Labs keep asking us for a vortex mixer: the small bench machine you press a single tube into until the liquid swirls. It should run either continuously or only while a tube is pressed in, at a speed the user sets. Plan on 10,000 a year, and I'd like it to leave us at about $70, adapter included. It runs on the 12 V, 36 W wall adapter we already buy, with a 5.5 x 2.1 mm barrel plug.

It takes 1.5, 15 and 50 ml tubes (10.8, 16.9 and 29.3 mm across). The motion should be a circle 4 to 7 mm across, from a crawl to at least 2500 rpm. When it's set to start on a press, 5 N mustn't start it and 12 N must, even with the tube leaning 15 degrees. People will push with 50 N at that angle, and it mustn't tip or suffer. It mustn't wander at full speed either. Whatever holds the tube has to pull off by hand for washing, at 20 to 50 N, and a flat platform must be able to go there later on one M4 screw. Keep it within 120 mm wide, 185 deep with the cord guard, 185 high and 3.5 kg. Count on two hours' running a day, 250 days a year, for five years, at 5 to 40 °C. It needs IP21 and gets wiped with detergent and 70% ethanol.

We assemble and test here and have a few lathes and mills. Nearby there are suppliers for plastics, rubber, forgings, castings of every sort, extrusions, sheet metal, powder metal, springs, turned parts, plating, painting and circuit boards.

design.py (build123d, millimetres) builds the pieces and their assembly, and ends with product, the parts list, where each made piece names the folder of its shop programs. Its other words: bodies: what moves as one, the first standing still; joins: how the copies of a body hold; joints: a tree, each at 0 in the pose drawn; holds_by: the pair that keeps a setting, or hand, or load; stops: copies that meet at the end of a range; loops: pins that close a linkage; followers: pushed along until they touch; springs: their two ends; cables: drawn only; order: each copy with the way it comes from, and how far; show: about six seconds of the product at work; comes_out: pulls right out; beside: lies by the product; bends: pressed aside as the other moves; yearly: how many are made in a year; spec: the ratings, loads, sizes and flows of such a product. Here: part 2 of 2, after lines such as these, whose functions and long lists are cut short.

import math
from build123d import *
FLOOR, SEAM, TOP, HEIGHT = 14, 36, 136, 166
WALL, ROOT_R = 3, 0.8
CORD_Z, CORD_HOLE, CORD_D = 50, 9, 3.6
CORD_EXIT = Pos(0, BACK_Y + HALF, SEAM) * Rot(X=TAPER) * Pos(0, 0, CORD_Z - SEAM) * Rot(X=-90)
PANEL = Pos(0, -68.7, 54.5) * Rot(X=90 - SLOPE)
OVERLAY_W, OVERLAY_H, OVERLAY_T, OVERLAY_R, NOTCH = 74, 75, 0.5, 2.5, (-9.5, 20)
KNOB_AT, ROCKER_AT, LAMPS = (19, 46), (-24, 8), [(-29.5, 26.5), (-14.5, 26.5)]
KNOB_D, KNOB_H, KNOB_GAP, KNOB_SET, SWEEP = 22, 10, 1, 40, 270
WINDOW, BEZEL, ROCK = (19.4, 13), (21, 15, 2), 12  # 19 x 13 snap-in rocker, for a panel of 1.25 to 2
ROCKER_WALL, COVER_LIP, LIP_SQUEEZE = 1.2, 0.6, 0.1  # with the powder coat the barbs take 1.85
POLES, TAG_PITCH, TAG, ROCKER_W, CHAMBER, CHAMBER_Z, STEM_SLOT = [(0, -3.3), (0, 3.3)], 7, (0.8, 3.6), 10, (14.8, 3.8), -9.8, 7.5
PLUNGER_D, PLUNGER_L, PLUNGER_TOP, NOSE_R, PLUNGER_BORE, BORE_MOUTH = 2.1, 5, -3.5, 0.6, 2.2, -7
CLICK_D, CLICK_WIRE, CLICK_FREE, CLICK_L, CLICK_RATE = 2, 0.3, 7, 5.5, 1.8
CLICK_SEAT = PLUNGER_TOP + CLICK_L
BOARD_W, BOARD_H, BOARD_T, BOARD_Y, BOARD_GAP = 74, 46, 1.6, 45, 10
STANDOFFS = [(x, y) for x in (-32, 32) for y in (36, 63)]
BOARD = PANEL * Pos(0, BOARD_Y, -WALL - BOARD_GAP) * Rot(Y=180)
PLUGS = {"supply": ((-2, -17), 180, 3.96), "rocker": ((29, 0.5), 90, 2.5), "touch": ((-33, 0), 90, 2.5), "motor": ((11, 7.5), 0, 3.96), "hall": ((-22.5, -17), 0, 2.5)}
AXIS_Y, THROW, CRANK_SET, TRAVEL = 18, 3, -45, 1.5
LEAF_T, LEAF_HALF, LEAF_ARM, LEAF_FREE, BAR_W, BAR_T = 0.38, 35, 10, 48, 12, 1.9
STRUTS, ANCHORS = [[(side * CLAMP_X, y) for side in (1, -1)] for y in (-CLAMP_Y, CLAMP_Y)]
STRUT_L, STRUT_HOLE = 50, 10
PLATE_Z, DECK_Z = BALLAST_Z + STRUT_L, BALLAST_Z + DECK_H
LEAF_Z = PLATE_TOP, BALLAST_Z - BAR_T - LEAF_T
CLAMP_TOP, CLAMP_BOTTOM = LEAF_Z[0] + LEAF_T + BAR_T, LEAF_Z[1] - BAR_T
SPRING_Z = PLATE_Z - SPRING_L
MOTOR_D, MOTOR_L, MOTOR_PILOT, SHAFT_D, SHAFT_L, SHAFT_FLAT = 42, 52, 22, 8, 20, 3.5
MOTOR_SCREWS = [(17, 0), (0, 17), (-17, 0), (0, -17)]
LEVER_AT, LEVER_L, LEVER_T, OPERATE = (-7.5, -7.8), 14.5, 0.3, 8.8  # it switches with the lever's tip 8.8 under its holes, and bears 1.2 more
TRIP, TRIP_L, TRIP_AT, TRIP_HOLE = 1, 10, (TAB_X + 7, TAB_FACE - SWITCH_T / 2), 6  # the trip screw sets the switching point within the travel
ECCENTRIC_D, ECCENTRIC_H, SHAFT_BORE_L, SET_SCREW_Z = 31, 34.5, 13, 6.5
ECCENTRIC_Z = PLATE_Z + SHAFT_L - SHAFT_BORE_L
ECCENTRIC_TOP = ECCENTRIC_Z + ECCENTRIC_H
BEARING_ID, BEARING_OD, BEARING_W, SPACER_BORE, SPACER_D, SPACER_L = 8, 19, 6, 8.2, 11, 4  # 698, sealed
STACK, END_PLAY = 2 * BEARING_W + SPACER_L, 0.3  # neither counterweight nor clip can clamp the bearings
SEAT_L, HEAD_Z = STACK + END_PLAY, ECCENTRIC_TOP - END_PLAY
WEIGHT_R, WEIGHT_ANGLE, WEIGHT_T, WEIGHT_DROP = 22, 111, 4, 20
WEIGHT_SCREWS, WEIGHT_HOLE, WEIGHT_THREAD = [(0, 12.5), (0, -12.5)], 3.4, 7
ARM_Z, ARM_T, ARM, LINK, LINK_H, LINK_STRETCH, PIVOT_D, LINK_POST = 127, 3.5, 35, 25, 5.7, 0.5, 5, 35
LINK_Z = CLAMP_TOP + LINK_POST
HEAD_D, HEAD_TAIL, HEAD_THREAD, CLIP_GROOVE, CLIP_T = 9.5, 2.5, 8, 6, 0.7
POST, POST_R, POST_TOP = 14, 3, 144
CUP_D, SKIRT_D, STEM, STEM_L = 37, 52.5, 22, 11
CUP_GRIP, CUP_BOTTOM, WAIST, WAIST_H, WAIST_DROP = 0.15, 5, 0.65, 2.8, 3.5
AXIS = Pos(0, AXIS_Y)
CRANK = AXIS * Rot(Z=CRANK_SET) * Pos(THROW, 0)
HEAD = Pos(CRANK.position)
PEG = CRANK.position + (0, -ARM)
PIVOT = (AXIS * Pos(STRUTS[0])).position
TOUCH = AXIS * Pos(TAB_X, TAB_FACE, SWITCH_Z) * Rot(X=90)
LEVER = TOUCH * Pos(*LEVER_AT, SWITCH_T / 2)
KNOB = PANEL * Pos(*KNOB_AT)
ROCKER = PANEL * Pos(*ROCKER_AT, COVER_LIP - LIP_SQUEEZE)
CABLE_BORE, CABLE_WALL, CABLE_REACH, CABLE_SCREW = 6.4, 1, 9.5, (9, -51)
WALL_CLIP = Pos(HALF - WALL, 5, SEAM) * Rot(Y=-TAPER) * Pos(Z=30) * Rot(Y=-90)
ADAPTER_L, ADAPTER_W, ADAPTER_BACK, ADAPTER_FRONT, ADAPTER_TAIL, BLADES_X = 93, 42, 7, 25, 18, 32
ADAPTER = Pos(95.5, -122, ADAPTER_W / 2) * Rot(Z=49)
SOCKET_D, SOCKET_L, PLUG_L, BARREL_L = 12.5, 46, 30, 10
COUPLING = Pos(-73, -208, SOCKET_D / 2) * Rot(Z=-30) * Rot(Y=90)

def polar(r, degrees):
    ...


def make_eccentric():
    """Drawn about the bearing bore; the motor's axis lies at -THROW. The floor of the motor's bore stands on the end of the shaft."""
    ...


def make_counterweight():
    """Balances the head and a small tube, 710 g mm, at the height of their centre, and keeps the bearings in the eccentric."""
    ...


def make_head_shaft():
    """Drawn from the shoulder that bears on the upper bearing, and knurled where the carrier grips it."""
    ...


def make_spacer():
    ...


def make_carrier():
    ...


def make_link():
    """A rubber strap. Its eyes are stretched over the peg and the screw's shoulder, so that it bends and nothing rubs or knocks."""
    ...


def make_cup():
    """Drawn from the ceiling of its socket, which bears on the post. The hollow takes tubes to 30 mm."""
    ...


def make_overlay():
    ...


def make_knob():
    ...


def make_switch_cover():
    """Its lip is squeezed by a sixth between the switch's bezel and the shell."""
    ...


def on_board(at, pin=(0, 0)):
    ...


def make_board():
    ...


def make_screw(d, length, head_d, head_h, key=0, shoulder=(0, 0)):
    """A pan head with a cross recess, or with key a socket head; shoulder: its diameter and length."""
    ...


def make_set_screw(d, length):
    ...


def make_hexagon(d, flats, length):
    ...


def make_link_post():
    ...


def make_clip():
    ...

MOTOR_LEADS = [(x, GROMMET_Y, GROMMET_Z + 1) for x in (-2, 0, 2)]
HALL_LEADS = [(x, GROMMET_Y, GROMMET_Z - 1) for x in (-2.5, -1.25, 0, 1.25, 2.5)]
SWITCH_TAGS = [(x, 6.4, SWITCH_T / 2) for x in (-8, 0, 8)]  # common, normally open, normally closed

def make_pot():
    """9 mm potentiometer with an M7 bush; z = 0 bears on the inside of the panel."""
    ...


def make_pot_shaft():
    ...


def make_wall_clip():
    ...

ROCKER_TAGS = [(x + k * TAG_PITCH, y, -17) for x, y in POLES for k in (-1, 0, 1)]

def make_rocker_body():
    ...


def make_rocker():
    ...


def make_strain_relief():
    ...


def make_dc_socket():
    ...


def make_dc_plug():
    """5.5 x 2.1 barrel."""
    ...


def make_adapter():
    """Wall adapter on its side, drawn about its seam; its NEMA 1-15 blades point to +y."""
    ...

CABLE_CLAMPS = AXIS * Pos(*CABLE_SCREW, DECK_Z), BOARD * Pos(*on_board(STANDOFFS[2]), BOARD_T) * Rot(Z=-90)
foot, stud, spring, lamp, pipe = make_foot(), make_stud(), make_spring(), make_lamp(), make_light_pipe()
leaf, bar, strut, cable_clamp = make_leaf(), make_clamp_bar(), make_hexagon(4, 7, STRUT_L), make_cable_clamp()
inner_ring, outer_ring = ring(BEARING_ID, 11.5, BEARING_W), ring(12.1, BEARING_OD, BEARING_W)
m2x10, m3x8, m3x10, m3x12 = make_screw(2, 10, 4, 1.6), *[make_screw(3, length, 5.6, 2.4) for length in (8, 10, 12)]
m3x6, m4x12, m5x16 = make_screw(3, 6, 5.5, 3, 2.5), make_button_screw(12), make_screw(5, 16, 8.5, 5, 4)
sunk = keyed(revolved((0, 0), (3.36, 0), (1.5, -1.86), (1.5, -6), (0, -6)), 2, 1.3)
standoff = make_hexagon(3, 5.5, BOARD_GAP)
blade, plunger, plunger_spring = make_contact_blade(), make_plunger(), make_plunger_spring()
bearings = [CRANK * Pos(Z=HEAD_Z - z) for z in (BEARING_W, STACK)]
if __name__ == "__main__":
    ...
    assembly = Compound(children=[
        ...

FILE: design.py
        CRANK * Pos(Z=ECCENTRIC_TOP) * make_eccentric(),  # Eccentric-1
        CRANK * Pos(-THROW - SHAFT_FLAT - 8, 0, ECCENTRIC_Z + SET_SCREW_Z) * Rot(Y=-90) * make_set_screw(4, 8),  # Set screw-1
        *[place * inner_ring for place in bearings],  # Inner ring
        *[place * outer_ring for place in bearings],  # Outer ring
        CRANK * Pos(Z=HEAD_Z - BEARING_W - SPACER_L) * make_spacer(),  # Spacer-1
        HEAD * Pos(Z=HEAD_Z - SEAT_L - CLIP_T) * make_clip(),  # Clip-1
        CRANK * Pos(Z=ECCENTRIC_TOP) * make_counterweight(),  # Counterweight-1
        *[CRANK * Pos(*at, ECCENTRIC_TOP + WEIGHT_T) * m3x10 for at in WEIGHT_SCREWS],  # Weight screw
        HEAD * Pos(Z=HEAD_Z) * make_head_shaft(),  # Head shaft-1
        HEAD * Pos(Z=ARM_Z) * make_carrier(),  # Carrier-1
        HEAD * Pos(Z=POST_TOP) * make_cup(),  # Cup-1
        Pos(PIVOT) * Pos(Z=CLAMP_TOP) * make_link_post(),  # Link post-1
        Pos(PIVOT) * Pos(Z=LINK_Z) * Rot(Z=Vector(1, 0).get_signed_angle(PEG - PIVOT, Vector(0, 0, 1))) * make_link(),  # Link-1
        Pos(PIVOT) * Pos(Z=LINK_Z + 6) * make_screw(4, 8, 9, 4, 2.5, (PIVOT_D - 0.02, 6)),  # Link screw-1
        BOARD * make_board(),  # Control board-1
        *[PANEL * Pos(*at, -WALL - BOARD_GAP) * standoff for at in STANDOFFS],  # Standoff
        *[BOARD * Pos(*on_board(at), BOARD_T) * m3x6 for at in STANDOFFS if at != STANDOFFS[2]],  # Board screw
        *[place * cable_clamp for place in CABLE_CLAMPS],  # Cable clamp
        CABLE_CLAMPS[0] * Pos(Z=2 * CABLE_WALL) * m4x12,  # Cable screw-1
        CABLE_CLAMPS[1] * Pos(Z=2 * CABLE_WALL) * make_screw(3, 8, 5.5, 3, 2.5),  # Long board screw-1
        WALL_CLIP * make_wall_clip(),  # Wall clip-1
        *[PANEL * Pos(*at, -OVERLAY_T - 0.04) * sunk for at in STANDOFFS],  # Panel screw
        *[PANEL * Pos(*at, -WALL - BOARD_GAP) * lamp for at in LAMPS],  # Lamp
        *[PANEL * Pos(*at, -OVERLAY_T) * pipe for at in LAMPS],  # Light pipe
        KNOB * Pos(Z=-WALL) * make_pot(),  # Potentiometer-1
        KNOB * Pos(Z=-WALL) * Rot(Z=KNOB_SET) * make_pot_shaft(),  # Pot shaft-1
        KNOB * Pos(Z=-OVERLAY_T) * make_hexagon(7, 10, 2),  # Pot nut-1
        KNOB * Pos(Z=KNOB_GAP) * Rot(Z=KNOB_SET) * make_knob(),  # Knob-1
        PANEL * Pos(Z=-OVERLAY_T) * make_overlay(),  # Overlay-1
        ROCKER * make_rocker_body(),  # Rocker switch-1
        ROCKER * make_rocker(),  # Rocker-1
        *[ROCKER * Pos(at) * blade for at in POLES],  # Contact blade
        *[ROCKER * Pos(*at, PLUNGER_TOP) * plunger for at in POLES],  # Plunger
        *[ROCKER * Pos(*at, PLUNGER_TOP) * plunger_spring for at in POLES],  # Plunger spring
        ROCKER * Pos(Z=LIP_SQUEEZE) * make_switch_cover(),  # Switch cover-1
        CORD_EXIT * make_strain_relief(),  # Strain relief-1
        COUPLING * make_dc_socket(),  # DC socket-1
        COUPLING * make_dc_plug(),  # DC plug-1
        ADAPTER * make_adapter(),  # Adapter-1
    ])


def point(place, at=(0, 0, 0)):
    return [round(v, 3) for v in (place * Pos(at)).position]


def way(place, sign=1):
    return [round(sign * v, 5) for v in Plane(place).z_dir]


def copies(name, count):
    return [f"{name}-{k + 1}" for k in range(count)]


def made(folder, material, finish, **more):
    return {"folder": folder, "material": material, "finish": finish, **more}


def bought(name, material, finish, **more):
    return {"bought": name, "material": material, "finish": finish, **more}


def locked(screw):
    return {"bought": f"{screw} with locking patch"}


def thread(d, pitch, start, end, at=(0, 0), male=False):
    return {"male": male, "d": d, "pitch": pitch, "from": [*at, start], "to": [*at, end]}


def cable(d, finish, points, first="frame", last="frame"):
    """A smooth run through points; its ends belong to the bodies first and last."""
    ends = [points[0], *points, points[-1]]
    bodies = [first, *["frame"] * (len(points) - 2), last]
    return {"d": d, "finish": finish, "through": [[body, list(p), list((Vector(b) - Vector(a)).normalized())] for body, a, p, b in zip(bodies, ends, points, ends[2:])]}


def plug_pin(name, k):
    first, heading, pitch = PLUGS[name]
    return tuple(Vector(first) + polar(k * pitch, heading))[:2]


def wire(d, colour, plug, k, points, last="frame"):
    mated = 16.5 if PLUGS[plug][2] > 3 else 9.8  # JST VH, XH
    return cable(d, f"{colour} plastic", [*[point(BOARD, (*plug_pin(plug, k), BOARD_T + z)) for z in (0, mated)], *points], last=last)


def through(clamp):
    return [point(clamp, (CABLE_REACH, y, CABLE_BORE / 2 + CABLE_WALL)) for y in (6, -6)]


def strand(k, points):
    """The way of the k-th wire of a bundle."""
    aside = Plane((0, 0, 0), z_dir=(1, 1, 1)).from_local_coords(polar(0.7 * math.sqrt(k), 137.5 * k))
    return [tuple(aside + Vector(p)) for p in points]


OUT, IN, ABOVE, BELOW = way(PANEL), way(PANEL, -1), [0, 0, 1], [0, 0, -1]
MOTOR = "brushless DC motor 42 x 52, 12 V 30 W 3000 rpm, Hall sensors, 8 mm shaft in ball bearings for 60 N axial and 2 N m overhung"
MICROSWITCH = "subminiature microswitch, hinge lever 0.5 N, gold contacts 0.1 A"
POTENTIOMETER = f"potentiometer 9 mm, 10k linear, {SWEEP} degrees, 6 mm split knurled shaft"
ROCKER_SWITCH = f"snap-in rocker switch 21 x 15, DPDT on-off-on, 6 A, operating force 5 N, plunger springs {CLICK_RATE} N/mm, wire {CLICK_WIRE}, free length {CLICK_FREE}"
PLUNGERS, PLUNGER_SPRINGS, CONTACT_BLADES = copies("Plunger", 2), copies("Plunger spring", 2), copies("Contact blade", 2)
DETENTS = {f"plunger {k + 1}": list(pair) for k, pair in enumerate(zip(PLUNGERS, CONTACT_BLADES))}
SPRINGS, LEAVES, BARS, CLAMP_SCREWS = copies("Return spring", 2), copies("Leaf spring", 2), copies("Clamp bar", 6), copies("Clamp screw", 7)
SLOW, FAST = KNOB_SET - SWEEP / 2, KNOB_SET + SWEEP / 2
CUP_FLOOR, CUP_WAIST = point(HEAD, (0, 0, POST_TOP + CUP_BOTTOM)), point(HEAD, (CUP_D / 2, 0, HEIGHT - 5))
# Between its two clamps the harness hangs before the ballast: long enough to tip the shell onto its face, too short to reach the rotor
HARNESS = [*through(CABLE_CLAMPS[1]), (42, -47, 66), (39, -52, 50), (31, -53, 38), (21, -50, 43), (18.5, -46, 56), *through(CABLE_CLAMPS[0])[::-1]]
SUPPLY = [(14, -31, 70), *through(CABLE_CLAMPS[1]), (41, -33, 69), (44, -20, 67), *[point(WALL_CLIP, (0, y, 2.2)) for y in (-7, 7)], (43, 36, 62), (31, 53, 57), (15, 58.5, 52)]
LEAD = [point(CORD_EXIT, (0, 0, z)) for z in (-7, 15)] + [
    (-8, 108, 44), (-40, 108, 34), (-66, 60, 26), (-66, 0, 22), (-67, -34, 16), (-77, -48, 5), (-92, -63, 2), (-104, -90, 3), (-113, -116, 8), (-117, -131, 20),
    (-96, -133, 28), (-64, -136, 28), (-31, -146, 22), (-3, -167, 14), (4, -185, 10), (-3, -206, 6), (-22, -243, 14), (-50, -257, 20), (-83, -250, 22),
    (-112, -226, 20), (-138, -190, 16), (-139, -170, 14), (-128, -172, 3), (-108, -198, 2), (-84, -220, 9), (-71, -214, 16), (-77, -188, 8), (-95, -183, 2),
    (-110, -179, 2), (-126, -180, 14), (-134, -157, 26), (-150, -150, 34), (-153, -161, 24), (-138, -167, 8)] + [point(COUPLING, (0, 0, -SOCKET_L - z)) for z in (5, 0)]
CORD = [point(ADAPTER, (-ADAPTER_L / 2 - ADAPTER_TAIL - x, 0, 0)) for x in (0, 5)] + [
    (39, -182, 20), (20, -182, 20), (-7, -167, 24), (-21, -158, 36), (-18, -157, 52), (-4, -167, 50), (4, -187, 36), (4, -207, 22), (-3, -217, 14),
    (-28, -225, 7)] + [point(COUPLING, (0, 0, PLUG_L + z)) for z in (5, 0)]

product = {
    "name": "Variable speed vortex mixer",
    "yearly": 10000,
    "pieces": {
        "Shell": made("shell", "aluminium A380", "#22386e paint"),
        "Base": made("base", "aluminium A380", "#6b7686 paint"),
        "Ballast": made("ballast", "cast iron", "black paint"),
        "Foot": made("foot", "rubber NBR", "black rubber"),
        "Motor plate": made("motor_plate", "steel DC01", "zinc steel"),
        "Leaf spring": made("leaf_spring", "stainless spring steel 301", "stainless steel", flexible=True),
        "Clamp bar": made("clamp_bar", "steel DC01", "zinc steel"),
        "Return spring": made("return_spring", "stainless steel 304", "stainless steel"),
        "Eccentric": made("eccentric", "free-cutting steel 11SMnPb30", "zinc steel"),
        "Counterweight": made("counterweight", "sintered steel", "black paint"),
        "Head shaft": made("head_shaft", "stainless steel 303", "stainless steel"),
        "Spacer": made("spacer", "stainless steel 303", "stainless steel"),
        "Carrier": made("carrier", "PA6-GF30", "black plastic"),
        "Link": made("link", "rubber NR", "black rubber"),
        "Cup": made("cup", "rubber EPDM", "black plastic"),
        "Overlay": made("overlay", "PET", "#0c5590 plastic"),
        "Knob": made("knob", "ABS", "#1f4178 plastic"),
        "Switch cover": made("switch_cover", "silicone", "clear"),
        "Control board": made("control_board", "FR4", "green plastic"),
        "Motor": bought(MOTOR, "steel", "zinc steel", grams=335, threads=[thread(3, 0.5, 0, -7, at) for at in MOTOR_SCREWS]),
        "Motor shaft": bought(MOTOR, "steel", "steel", grams=26),
        "Touch switch": bought(MICROSWITCH, "PBT", "black plastic", grams=2),
        "Switch lever": bought(MICROSWITCH, "stainless steel", "stainless steel", grams=0.1),
        "Potentiometer": bought(POTENTIOMETER, "zinc", "zinc steel", grams=4, threads=[thread(7, 0.75, 5, 0, male=True)]),
        "Pot shaft": bought(POTENTIOMETER, "aluminium", "aluminium", grams=1),
        "Pot nut": bought("potentiometer nut M7 x 0.75", "steel", "zinc steel", threads=[thread(7, 0.75, 0, 2)]),
        "Rocker switch": bought(ROCKER_SWITCH, "PA66", "black plastic", grams=4),
        "Rocker": bought(ROCKER_SWITCH, "PA66", "black plastic", grams=1),
        "Contact blade": bought(ROCKER_SWITCH, "brass", "silver", grams=0.11),
        "Plunger": bought(ROCKER_SWITCH, "PA66", "white plastic", grams=0.02),
        "Plunger spring": bought(ROCKER_SWITCH, "spring steel", "steel", grams=0.03),
        "Lamp": bought("LED 3 mm green", "epoxy", "#0b2318 plastic", grams=0.2),
        "Light pipe": bought("panel light pipe 2.8 x 7", "PC", "clear", grams=0.1),
        "Cable clamp": bought("nylon P-clip for a bundle of 6.4 mm", "PA66", "white plastic", grams=0.5),
        "Wall clip": bought("self-adhesive wire clip 12 x 12", "PA66", "white plastic", grams=0.3),
        "Strain relief": bought("moulded strain relief grommet of the DC lead", "TPE", "black rubber", grams=2),
        "DC socket": bought("inline DC socket 5.5 x 2.1 of the DC lead", "PVC", "black plastic", grams=8),
        "DC plug": bought("DC barrel plug 5.5 x 2.1 of the adapter's cord", "PVC", "black plastic", grams=6),
        "Adapter": bought("wall adapter 100-240 V to 12 V 36 W, class II", "PC", "black plastic", grams=140),
        "Inner ring": {"bought": "BEARING 698"},
        "Outer ring": {"bought": "BEARING 698"},
        "Clip": {"bought": "DIN6799 6"},
        "Strut": bought("hexagon spacer M4 x 50, tapped", "steel", "zinc steel", threads=[thread(4, 0.7, 0, 12), thread(4, 0.7, STRUT_L, STRUT_L - 12)]),
        "Link screw": bought("shoulder screw 5 x 6, M4, with locking patch", "steel", "blackened steel", threads=[thread(4, 0.7, -6, -14, male=True)]),
        "Link post": bought("hexagon spacer M4 x 35, male and female, with locking patch", "steel", "zinc steel", threads=[thread(4, 0.7, 0, -12, male=True), thread(4, 0.7, LINK_POST, LINK_POST - 12)]),
        "Standoff": bought("hexagon spacer M3 x 10, tapped", "brass", "brass", threads=[thread(3, 0.5, 0, BOARD_GAP)]),
        "Foot stud": locked("ISO4017 M5x10"),
        "Shell screw": locked("ISO7045 M3x12"),
        "Ballast screw": locked("ISO4762 M5x16"),
        "Motor screw": locked("ISO7045 M3x8"),
        "Switch screw": locked("ISO7045 M2x10"),
        "Set screw": locked("ISO4026 M4x8"),
        "Trip screw": locked("ISO4026 M5x10"),
        "Weight screw": locked("ISO7045 M3x10"),
        "Clamp screw": locked("ISO7380 M4x12"),
        "Cable screw": locked("ISO7380 M4x12"),
        "Board screw": locked("ISO4762 M3x6"),
        "Long board screw": locked("ISO4762 M3x8"),
        "Panel screw": locked("ISO10642 M3x6"),
    },
    "bodies": {
        "frame": ["Base-1"],
        "drive": ["Motor plate-1", "Motor-1", *copies("Motor screw", 4), "Touch switch-1", *copies("Switch screw", 2), *copies("Strut", 2), *BARS[:3], CLAMP_SCREWS[0], *CLAMP_SCREWS[3:5], "Link post-1", "Link screw-1"],
        "rotor": ["Motor shaft-1", "Eccentric-1", "Set screw-1", *copies("Outer ring", 2), "Counterweight-1", *copies("Weight screw", 2)],
        "head": ["Head shaft-1", "Carrier-1", *copies("Inner ring", 2), "Spacer-1", "Clip-1"],
        "link": ["Link-1"],
        "cup": ["Cup-1"],
        "lever": ["Switch lever-1"],
        "knob": ["Pot shaft-1", "Knob-1"],
        "rocker": ["Rocker-1"],
        **{name: pair[:1] for name, pair in DETENTS.items()},
        "plug": ["DC plug-1"],
    },
    "joins": [
        *[[f"Foot-{k}", f"Foot stud-{k}", "overmould"] for k in (1, 2, 3, 4)],
        *[[copy, "Head shaft-1", "press"] for copy in copies("Inner ring", 2)],
        *[[copy, "Eccentric-1", "glue"] for copy in copies("Outer ring", 2)],  # retaining compound; shoulder and counterweight locate them
        *[[copy, "Shell-1", "glue"] for copy in copies("Light pipe", 2)],  # clear silicone, which shuts their holes against drips
        *[[copy, "Control board-1", "solder"] for copy in ("Potentiometer-1", "Lamp-1", "Lamp-2")],
        ["Carrier-1", "Head shaft-1", "overmould"],
        ["Clip-1", "Head shaft-1", "snap"],
        ["Knob-1", "Pot shaft-1", "press"],
        ["Overlay-1", "Shell-1", "glue"],
        ["Wall clip-1", "Shell-1", "glue"],
        ["Rocker switch-1", "Shell-1", "snap"],
        ["Strain relief-1", "Shell-1", "snap"],
    ],
    "joints": [
        {"name": "touch", "type": "slide", "on": "frame", "moves": "drive", "at": [0, AXIS_Y, PLATE_Z], "axis": BELOW, "range": [0, TRAVEL]},  # guided by the two leaves alone: nothing rubs
        {"name": "motor", "type": "hinge", "on": "drive", "moves": "rotor", "at": [0, AXIS_Y, PLATE_Z], "axis": ABOVE},
        {"name": "head", "type": "hinge", "on": "rotor", "moves": "head", "at": point(HEAD, (0, 0, HEAD_Z - STACK / 2)), "axis": ABOVE},
        {"name": "link", "type": "hinge", "on": "drive", "moves": "link", "at": [PIVOT.X, PIVOT.Y, LINK_Z + LINK_H / 2], "axis": ABOVE},  # the strap bends through 14 degrees beside its eyes
        {"name": "cup", "type": "slide", "on": "head", "moves": "cup", "at": point(HEAD, (0, 0, POST_TOP)), "axis": ABOVE, "range": [0, STEM_L + 3], "comes_out": True, "holds_by": ["Cup-1", "Carrier-1"]},
        {"name": "lever", "type": "hinge", "on": "drive", "moves": "lever", "at": point(LEVER), "axis": way(LEVER), "range": [0, 8]},
        {"name": "speed", "type": "hinge", "on": "frame", "moves": "knob", "at": point(KNOB), "axis": IN, "range": [SLOW, FAST], "holds_by": ["Pot shaft-1", "Potentiometer-1"]},
        {"name": "mode", "type": "hinge", "on": "frame", "moves": "rocker", "at": point(ROCKER), "axis": way(ROCKER * Rot(X=-90)), "range": [-ROCK, ROCK], "holds_by": DETENTS["plunger 1"]},
        *[{"name": name, "type": "slide", "on": "rocker", "moves": name, "at": point(ROCKER, (*at, PLUNGER_TOP)), "axis": OUT, "range": [-0.2, 0.5]} for name, at in zip(DETENTS, POLES)],
        {"name": "plug", "type": "slide", "on": "frame", "moves": "plug", "at": point(COUPLING), "axis": way(COUPLING), "range": [0, BARREL_L + 1], "comes_out": True},
    ],
    "loops": [{"between": ["link", "head"], "at": [PEG.X, PEG.Y, LINK_Z + LINK_H / 2], "axis": ABOVE}],
    "stops": [{"joint": "touch", "at": 0, "between": [BARS[1], "Ballast-1"]}, {"joint": "touch", "at": TRAVEL, "between": ["Motor plate-1", "Ballast-1"]}],
    "followers": [{"joint": "lever", "between": ["Switch lever-1", "Trip screw-1"], "toward": -1}, *[{"joint": name, "between": pair, "toward": -1} for name, pair in DETENTS.items()]],
    "bends": [["Link-1", "Carrier-1"], ["Link-1", "Link screw-1"], *[[LEAVES[0], copy] for copy in (BARS[0], "Motor plate-1")], *[[LEAVES[1], copy] for copy in BARS[1:3]]],
    "springs": [
        *[{"copy": copy, "from": ["frame", point(AXIS, (*at, SPRING_Z))], "to": ["drive", point(AXIS, (*at, PLATE_Z))]} for copy, at in zip(SPRINGS, STRUTS)],
        *[{"copy": copy, "from": ["frame", point(AXIS, (0, LEAF_FREE / 2, z))], "to": ["drive", point(AXIS, (0, -LEAF_FREE / 2, z))]} for copy, z in zip(LEAVES, LEAF_Z)],
        *[{"copy": copy, "from": ["rocker", point(ROCKER, (*at, CLICK_SEAT))], "to": [name, point(ROCKER, (*at, PLUNGER_TOP))]} for copy, name, at in zip(PLUNGER_SPRINGS, DETENTS, POLES)],
    ],
    "cables": [
        cable(CORD_D, "black rubber", LEAD),
        cable(CORD_D, "black rubber", CORD, last="plug"),
        *[wire(1.6, colour, "supply", k, [*[(x, y, z + 1.6 * k - 0.8) for x, y, z in SUPPLY], point(CORD_EXIT, (0, 0.8 - 1.6 * k, -7))]) for k, colour in enumerate(("red", "black"))],
        *[wire(1.4, colour, "rocker", k, [point(ROCKER, (x, 32, -25)), point(ROCKER, (x, 14, -21)), point(ROCKER, (x, y + 2, z - 3)), point(ROCKER, (x, y, z))]) for k, (colour, (x, y, z)) in enumerate(zip(("black", "white", "red", "orange"), [ROCKER_TAGS[n] for n in (4, 5, 1, 0)]))],
        cable(1.4, "orange plastic", [point(ROCKER, at) for at in (ROCKER_TAGS[0], (0, -8, -20), ROCKER_TAGS[2])]),
        *[wire(1.6, colour, "motor", k, [(-6 - 2 * k, -23, 92 + 2 * k), (10, -30, 86 + 2 * k), *strand(k, [*HARNESS, (8, -15, 64)]), point(AXIS, (x, y, PLATE_Z + z))], "drive") for k, (colour, (x, y, z)) in enumerate(zip(("blue", "green", "yellow"), MOTOR_LEADS))],
        *[wire(1, colour, "hall", k, [*strand(k + 3, [(24, -35, 72), *HARNESS, (8, -15, 64)]), point(AXIS, (x, y, PLATE_Z + z))], "drive") for k, (colour, (x, y, z)) in enumerate(zip(("black", "yellow", "green", "blue", "red"), HALL_LEADS))],
        *[wire(1.2, "grey", "touch", k, [*strand(k + 8, [(26, -33, 82), *HARNESS, (10, -23, 70), (2, -26, 80)]), point(TOUCH, (x + 3, y + 4, z)), point(TOUCH, (x, y, z))], "drive") for k, (x, y, z) in enumerate(SWITCH_TAGS[1::-1])],
    ],
    "beside": ["Adapter-1"],
    "order": [
        {"put": ["Base-1"]},
        *[step for k in (1, 2, 3, 4) for step in (
            {"group": f"foot {k}", "steps": [{"put": [f"Foot stud-{k}"]}, {"put": [f"Foot-{k}"], "from": BELOW, "travel": 15}]},  # moulded round the stud
            {"put": [f"@foot {k}"], "from": BELOW, "travel": 15})],
        {"group": "drive", "steps": [
            {"put": ["Ballast-1"]},
            {"put": ["Trip screw-1"], "from": ABOVE, "travel": 35},  # turned, and set last of all, with a key from under the base
            {"put": SPRINGS, "from": ABOVE, "travel": 35},
            {"group": "motor", "steps": [
                {"put": ["Motor plate-1"]},
                {"put": ["Motor-1", "Motor shaft-1"], "from": BELOW, "travel": 45},
                {"put": copies("Motor screw", 4), "from": ABOVE, "travel": 30},
                {"put": ["Touch switch-1", "Switch lever-1"], "from": [0, -1, 0], "travel": 15},
                {"put": copies("Switch screw", 2), "from": [0, -1, 0], "travel": 15},
                {"put": copies("Strut", 2), "from": BELOW, "travel": 55},
                {"put": LEAVES[:1], "from": ABOVE, "travel": 25},
                {"put": BARS[:1], "from": ABOVE, "travel": 25},
                {"put": [CLAMP_SCREWS[0], "Link post-1"], "from": ABOVE, "travel": 30}]},
            {"put": ["@motor"], "from": ABOVE, "travel": 60},
            {"put": BARS[3:4], "from": ABOVE, "travel": 40},
            {"put": CLAMP_SCREWS[1:3], "from": ABOVE, "travel": 50},
            {"put": BARS[1::3], "from": BELOW, "travel": 10},
            {"put": LEAVES[1:], "from": BELOW, "travel": 10},
            {"put": BARS[2::3], "from": BELOW, "travel": 10},
            {"put": CLAMP_SCREWS[3:], "from": BELOW, "travel": 15},
            {"put": ["Cable clamp-1"], "from": ABOVE, "travel": 65},
            {"put": ["Cable screw-1"], "from": ABOVE, "travel": 75},
            {"group": "head", "steps": [
                {"put": ["Head shaft-1"]},
                {"put": ["Carrier-1"], "from": ABOVE, "travel": 30},  # moulded round the shaft
                {"put": ["Link-1"], "from": BELOW, "travel": 20},
                {"put": ["Counterweight-1"], "from": BELOW, "travel": 30},
                {"put": ["Inner ring-1", "Outer ring-1"], "from": BELOW, "travel": 25},
                {"put": ["Spacer-1"], "from": BELOW, "travel": 20},
                {"put": ["Inner ring-2", "Outer ring-2"], "from": BELOW, "travel": 15},
                {"put": ["Clip-1"], "from": [-1, 0, 0], "travel": 35},
                {"put": ["Eccentric-1"], "from": BELOW, "travel": 25},
                {"put": copies("Weight screw", 2), "from": ABOVE, "travel": 35}]},
            {"put": ["@head"], "from": ABOVE, "travel": 50},
            {"put": ["Set screw-1"], "from": [*polar(-1, CRANK_SET), 0], "travel": 45},
            {"put": ["Link screw-1"], "from": ABOVE, "travel": 35}]},
        {"put": ["@drive"], "from": ABOVE, "travel": 25},
        {"put": copies("Ballast screw", 3), "from": BELOW, "travel": 45},
        {"group": "shell", "steps": [
            {"put": ["Shell-1"]},
            {"put": copies("Standoff", 4), "path": [[15 * v for v in IN], [0, 0, -100]]},
            {"put": copies("Panel screw", 4), "from": OUT, "travel": 15},
            {"put": copies("Light pipe", 2), "from": OUT, "travel": 15},
            {"put": ["Wall clip-1"], "path": [[-10, 0, 0], [0, 0, -50]]},
            {"group": "board", "steps": [
                {"put": ["Control board-1"]},
                {"put": ["Potentiometer-1", "Pot shaft-1"], "from": OUT, "travel": 10},
                {"put": copies("Lamp", 2), "from": OUT, "travel": 10}]},
            {"put": ["@board"], "path": [[20 * v for v in IN], [0, 0, -100]]},
            {"put": ["Cable clamp-2"], "path": [[20 * v for v in IN], [0, 0, -100]]},
            {"put": [*copies("Board screw", 3), "Long board screw-1"], "path": [[20 * v for v in IN], [0, 0, -100]]},  # with a hexagon key, from inside
            {"put": ["Pot nut-1"], "from": OUT, "travel": 15},
            {"put": ["Overlay-1"], "from": OUT, "travel": 15},
            {"put": ["Knob-1"], "from": OUT, "travel": 15},
            {"group": "switch", "steps": [{"put": ["Rocker switch-1", "Rocker-1", *CONTACT_BLADES, *PLUNGERS, *PLUNGER_SPRINGS]}, {"put": ["Switch cover-1"], "from": OUT, "travel": 10}]},
            {"put": ["@switch"], "from": OUT, "travel": 25},
            {"put": ["Strain relief-1"], "from": way(CORD_EXIT), "travel": 15}]},  # the lead's two crimped contacts go through first, and then into their housing
        {"put": ["@shell"], "from": ABOVE, "travel": 115},
        {"put": copies("Shell screw", 4), "from": BELOW, "travel": 50},
        {"put": ["Cup-1"], "from": ABOVE, "travel": 20},
        {"put": ["DC socket-1", "Adapter-1"], "from": ABOVE, "travel": 20},  # the socket comes on the strain relief's lead, the plug on the adapter's cord
        {"put": ["DC plug-1"], "from": way(COUPLING), "travel": 15},
    ],
    "show": [
        {"move": {"mode": ROCK}, "seconds": 0.4},
        {"light": True, "seconds": 0.2},
        {"move": {"speed": KNOB_SET + 90}, "seconds": 0.8},
        {"move": {"touch": TRAVEL}, "seconds": 0.4},
        {"move": {"motor": 2880}, "seconds": 3.8, "steady": True},
        {"move": {"touch": 0}, "seconds": 0.4},
    ],
    "spec": {
        "volts": 12, "watts": 36, "ip": 21, "rpm": 3000, "grams": 3000, "range_c": [5, 40],
        "meets": ["water", "ethanol"], "mates": [["Head shaft-1", "M4"]],
        "loads": [{"on": "Cup-1", "newtons": 50, "way": lean, "at": CUP_FLOOR} for lean in (BELOW, way(Rot(X=15), -1), way(Rot(Y=15), -1))],
        "work": [
            {"drive": "motor", "by": "motor", "out": "head", "travel": 360, "newtons": 20, "rated": 48},
            {"drive": "touch", "by": "hand", "out": "lever", "travel": 5.9, "newtons": 0.5 * LEVER_L},
        ],
        "acts": [
            {"act": "plug in the lead", "joint": "plug", "from": BARREL_L + 1, "to": 0, "grip": "DC plug-1", "at": point(COUPLING, (0, 5.2, 9)), "hold": "DC socket-1",
             "by": ["contact spring of the bought socket"], "curve": [[BARREL_L + 1, 0], [9, 1], [6, 10], [4, 7], [0, 8]], "source": "usual for a barrel connector"},
            {"act": "rock the switch to touch", "joint": "mode", "from": 0, "to": ROCK, "grip": "Rocker-1", "at": point(ROCKER, (6.5, 0, 4)), "hold": "Shell-1",
             "by": [*PLUNGER_SPRINGS, *DETENTS.values()], "curve": [[0, 0], [0.4, 4.8], [3, 4.6], [4, 2.3], [6, -0.9], [ROCK - 0.2, -1.4], [ROCK, 3]], "source": "worked"},
            {"act": "set the speed", "joint": "speed", "from": SLOW, "to": FAST, "grip": "Knob-1", "at": point(KNOB, (0, 0, KNOB_GAP + KNOB_H / 2)), "hold": "Shell-1",
             "by": ["grease"], "curve": [[SLOW, 12], [SLOW + 5, 9], [FAST, 9]], "source": "usual for a 9 mm potentiometer"},
            {"act": "set a tube's tip in the cup", "mate": "conical tube 15 ml", "from": HEIGHT - POST_TOP - CUP_BOTTOM, "to": 0, "grip": "Cup-1", "at": CUP_FLOOR, "hold": "Base-1",
             "by": ["rubber of the hollow"], "curve": [[HEIGHT - POST_TOP - CUP_BOTTOM, 0], [0.2, 0], [0, 4.1]], "source": "worked"},
            {"act": "press a tube into the cup", "joint": "touch", "from": 0, "to": TRAVEL, "grip": "Cup-1", "at": CUP_FLOOR, "hold": "Base-1",
             "by": SPRINGS + LEAVES, "curve": [[0, 4.1], [TRIP, 9.1], [TRIP + 0.05, 9], [TRAVEL, 11.4]], "source": "worked"},
            {"act": "pull the cup off", "joint": "cup", "from": 0, "to": STEM_L + 3, "grip": "Cup-1", "at": CUP_WAIST, "hold": "Shell-1",
             "by": [["Cup-1", "Carrier-1"]], "curve": [[0, 30], [0.7, 42], [WAIST_DROP + 1, 18], [STEM_L - 1, 1], [STEM_L + 3, 0.3]], "source": "worked"},
            {"act": "push the cup on", "joint": "cup", "from": STEM_L + 3, "to": 0, "grip": "Cup-1", "at": CUP_WAIST, "hold": "Base-1",
             "by": [["Cup-1", "Carrier-1"]], "curve": [[STEM_L + 3, 0], [STEM_L - 1, 1], [WAIST_DROP + 1, 18], [1.5, 40], [0, 32]], "source": "worked"},
        ],
    },
}
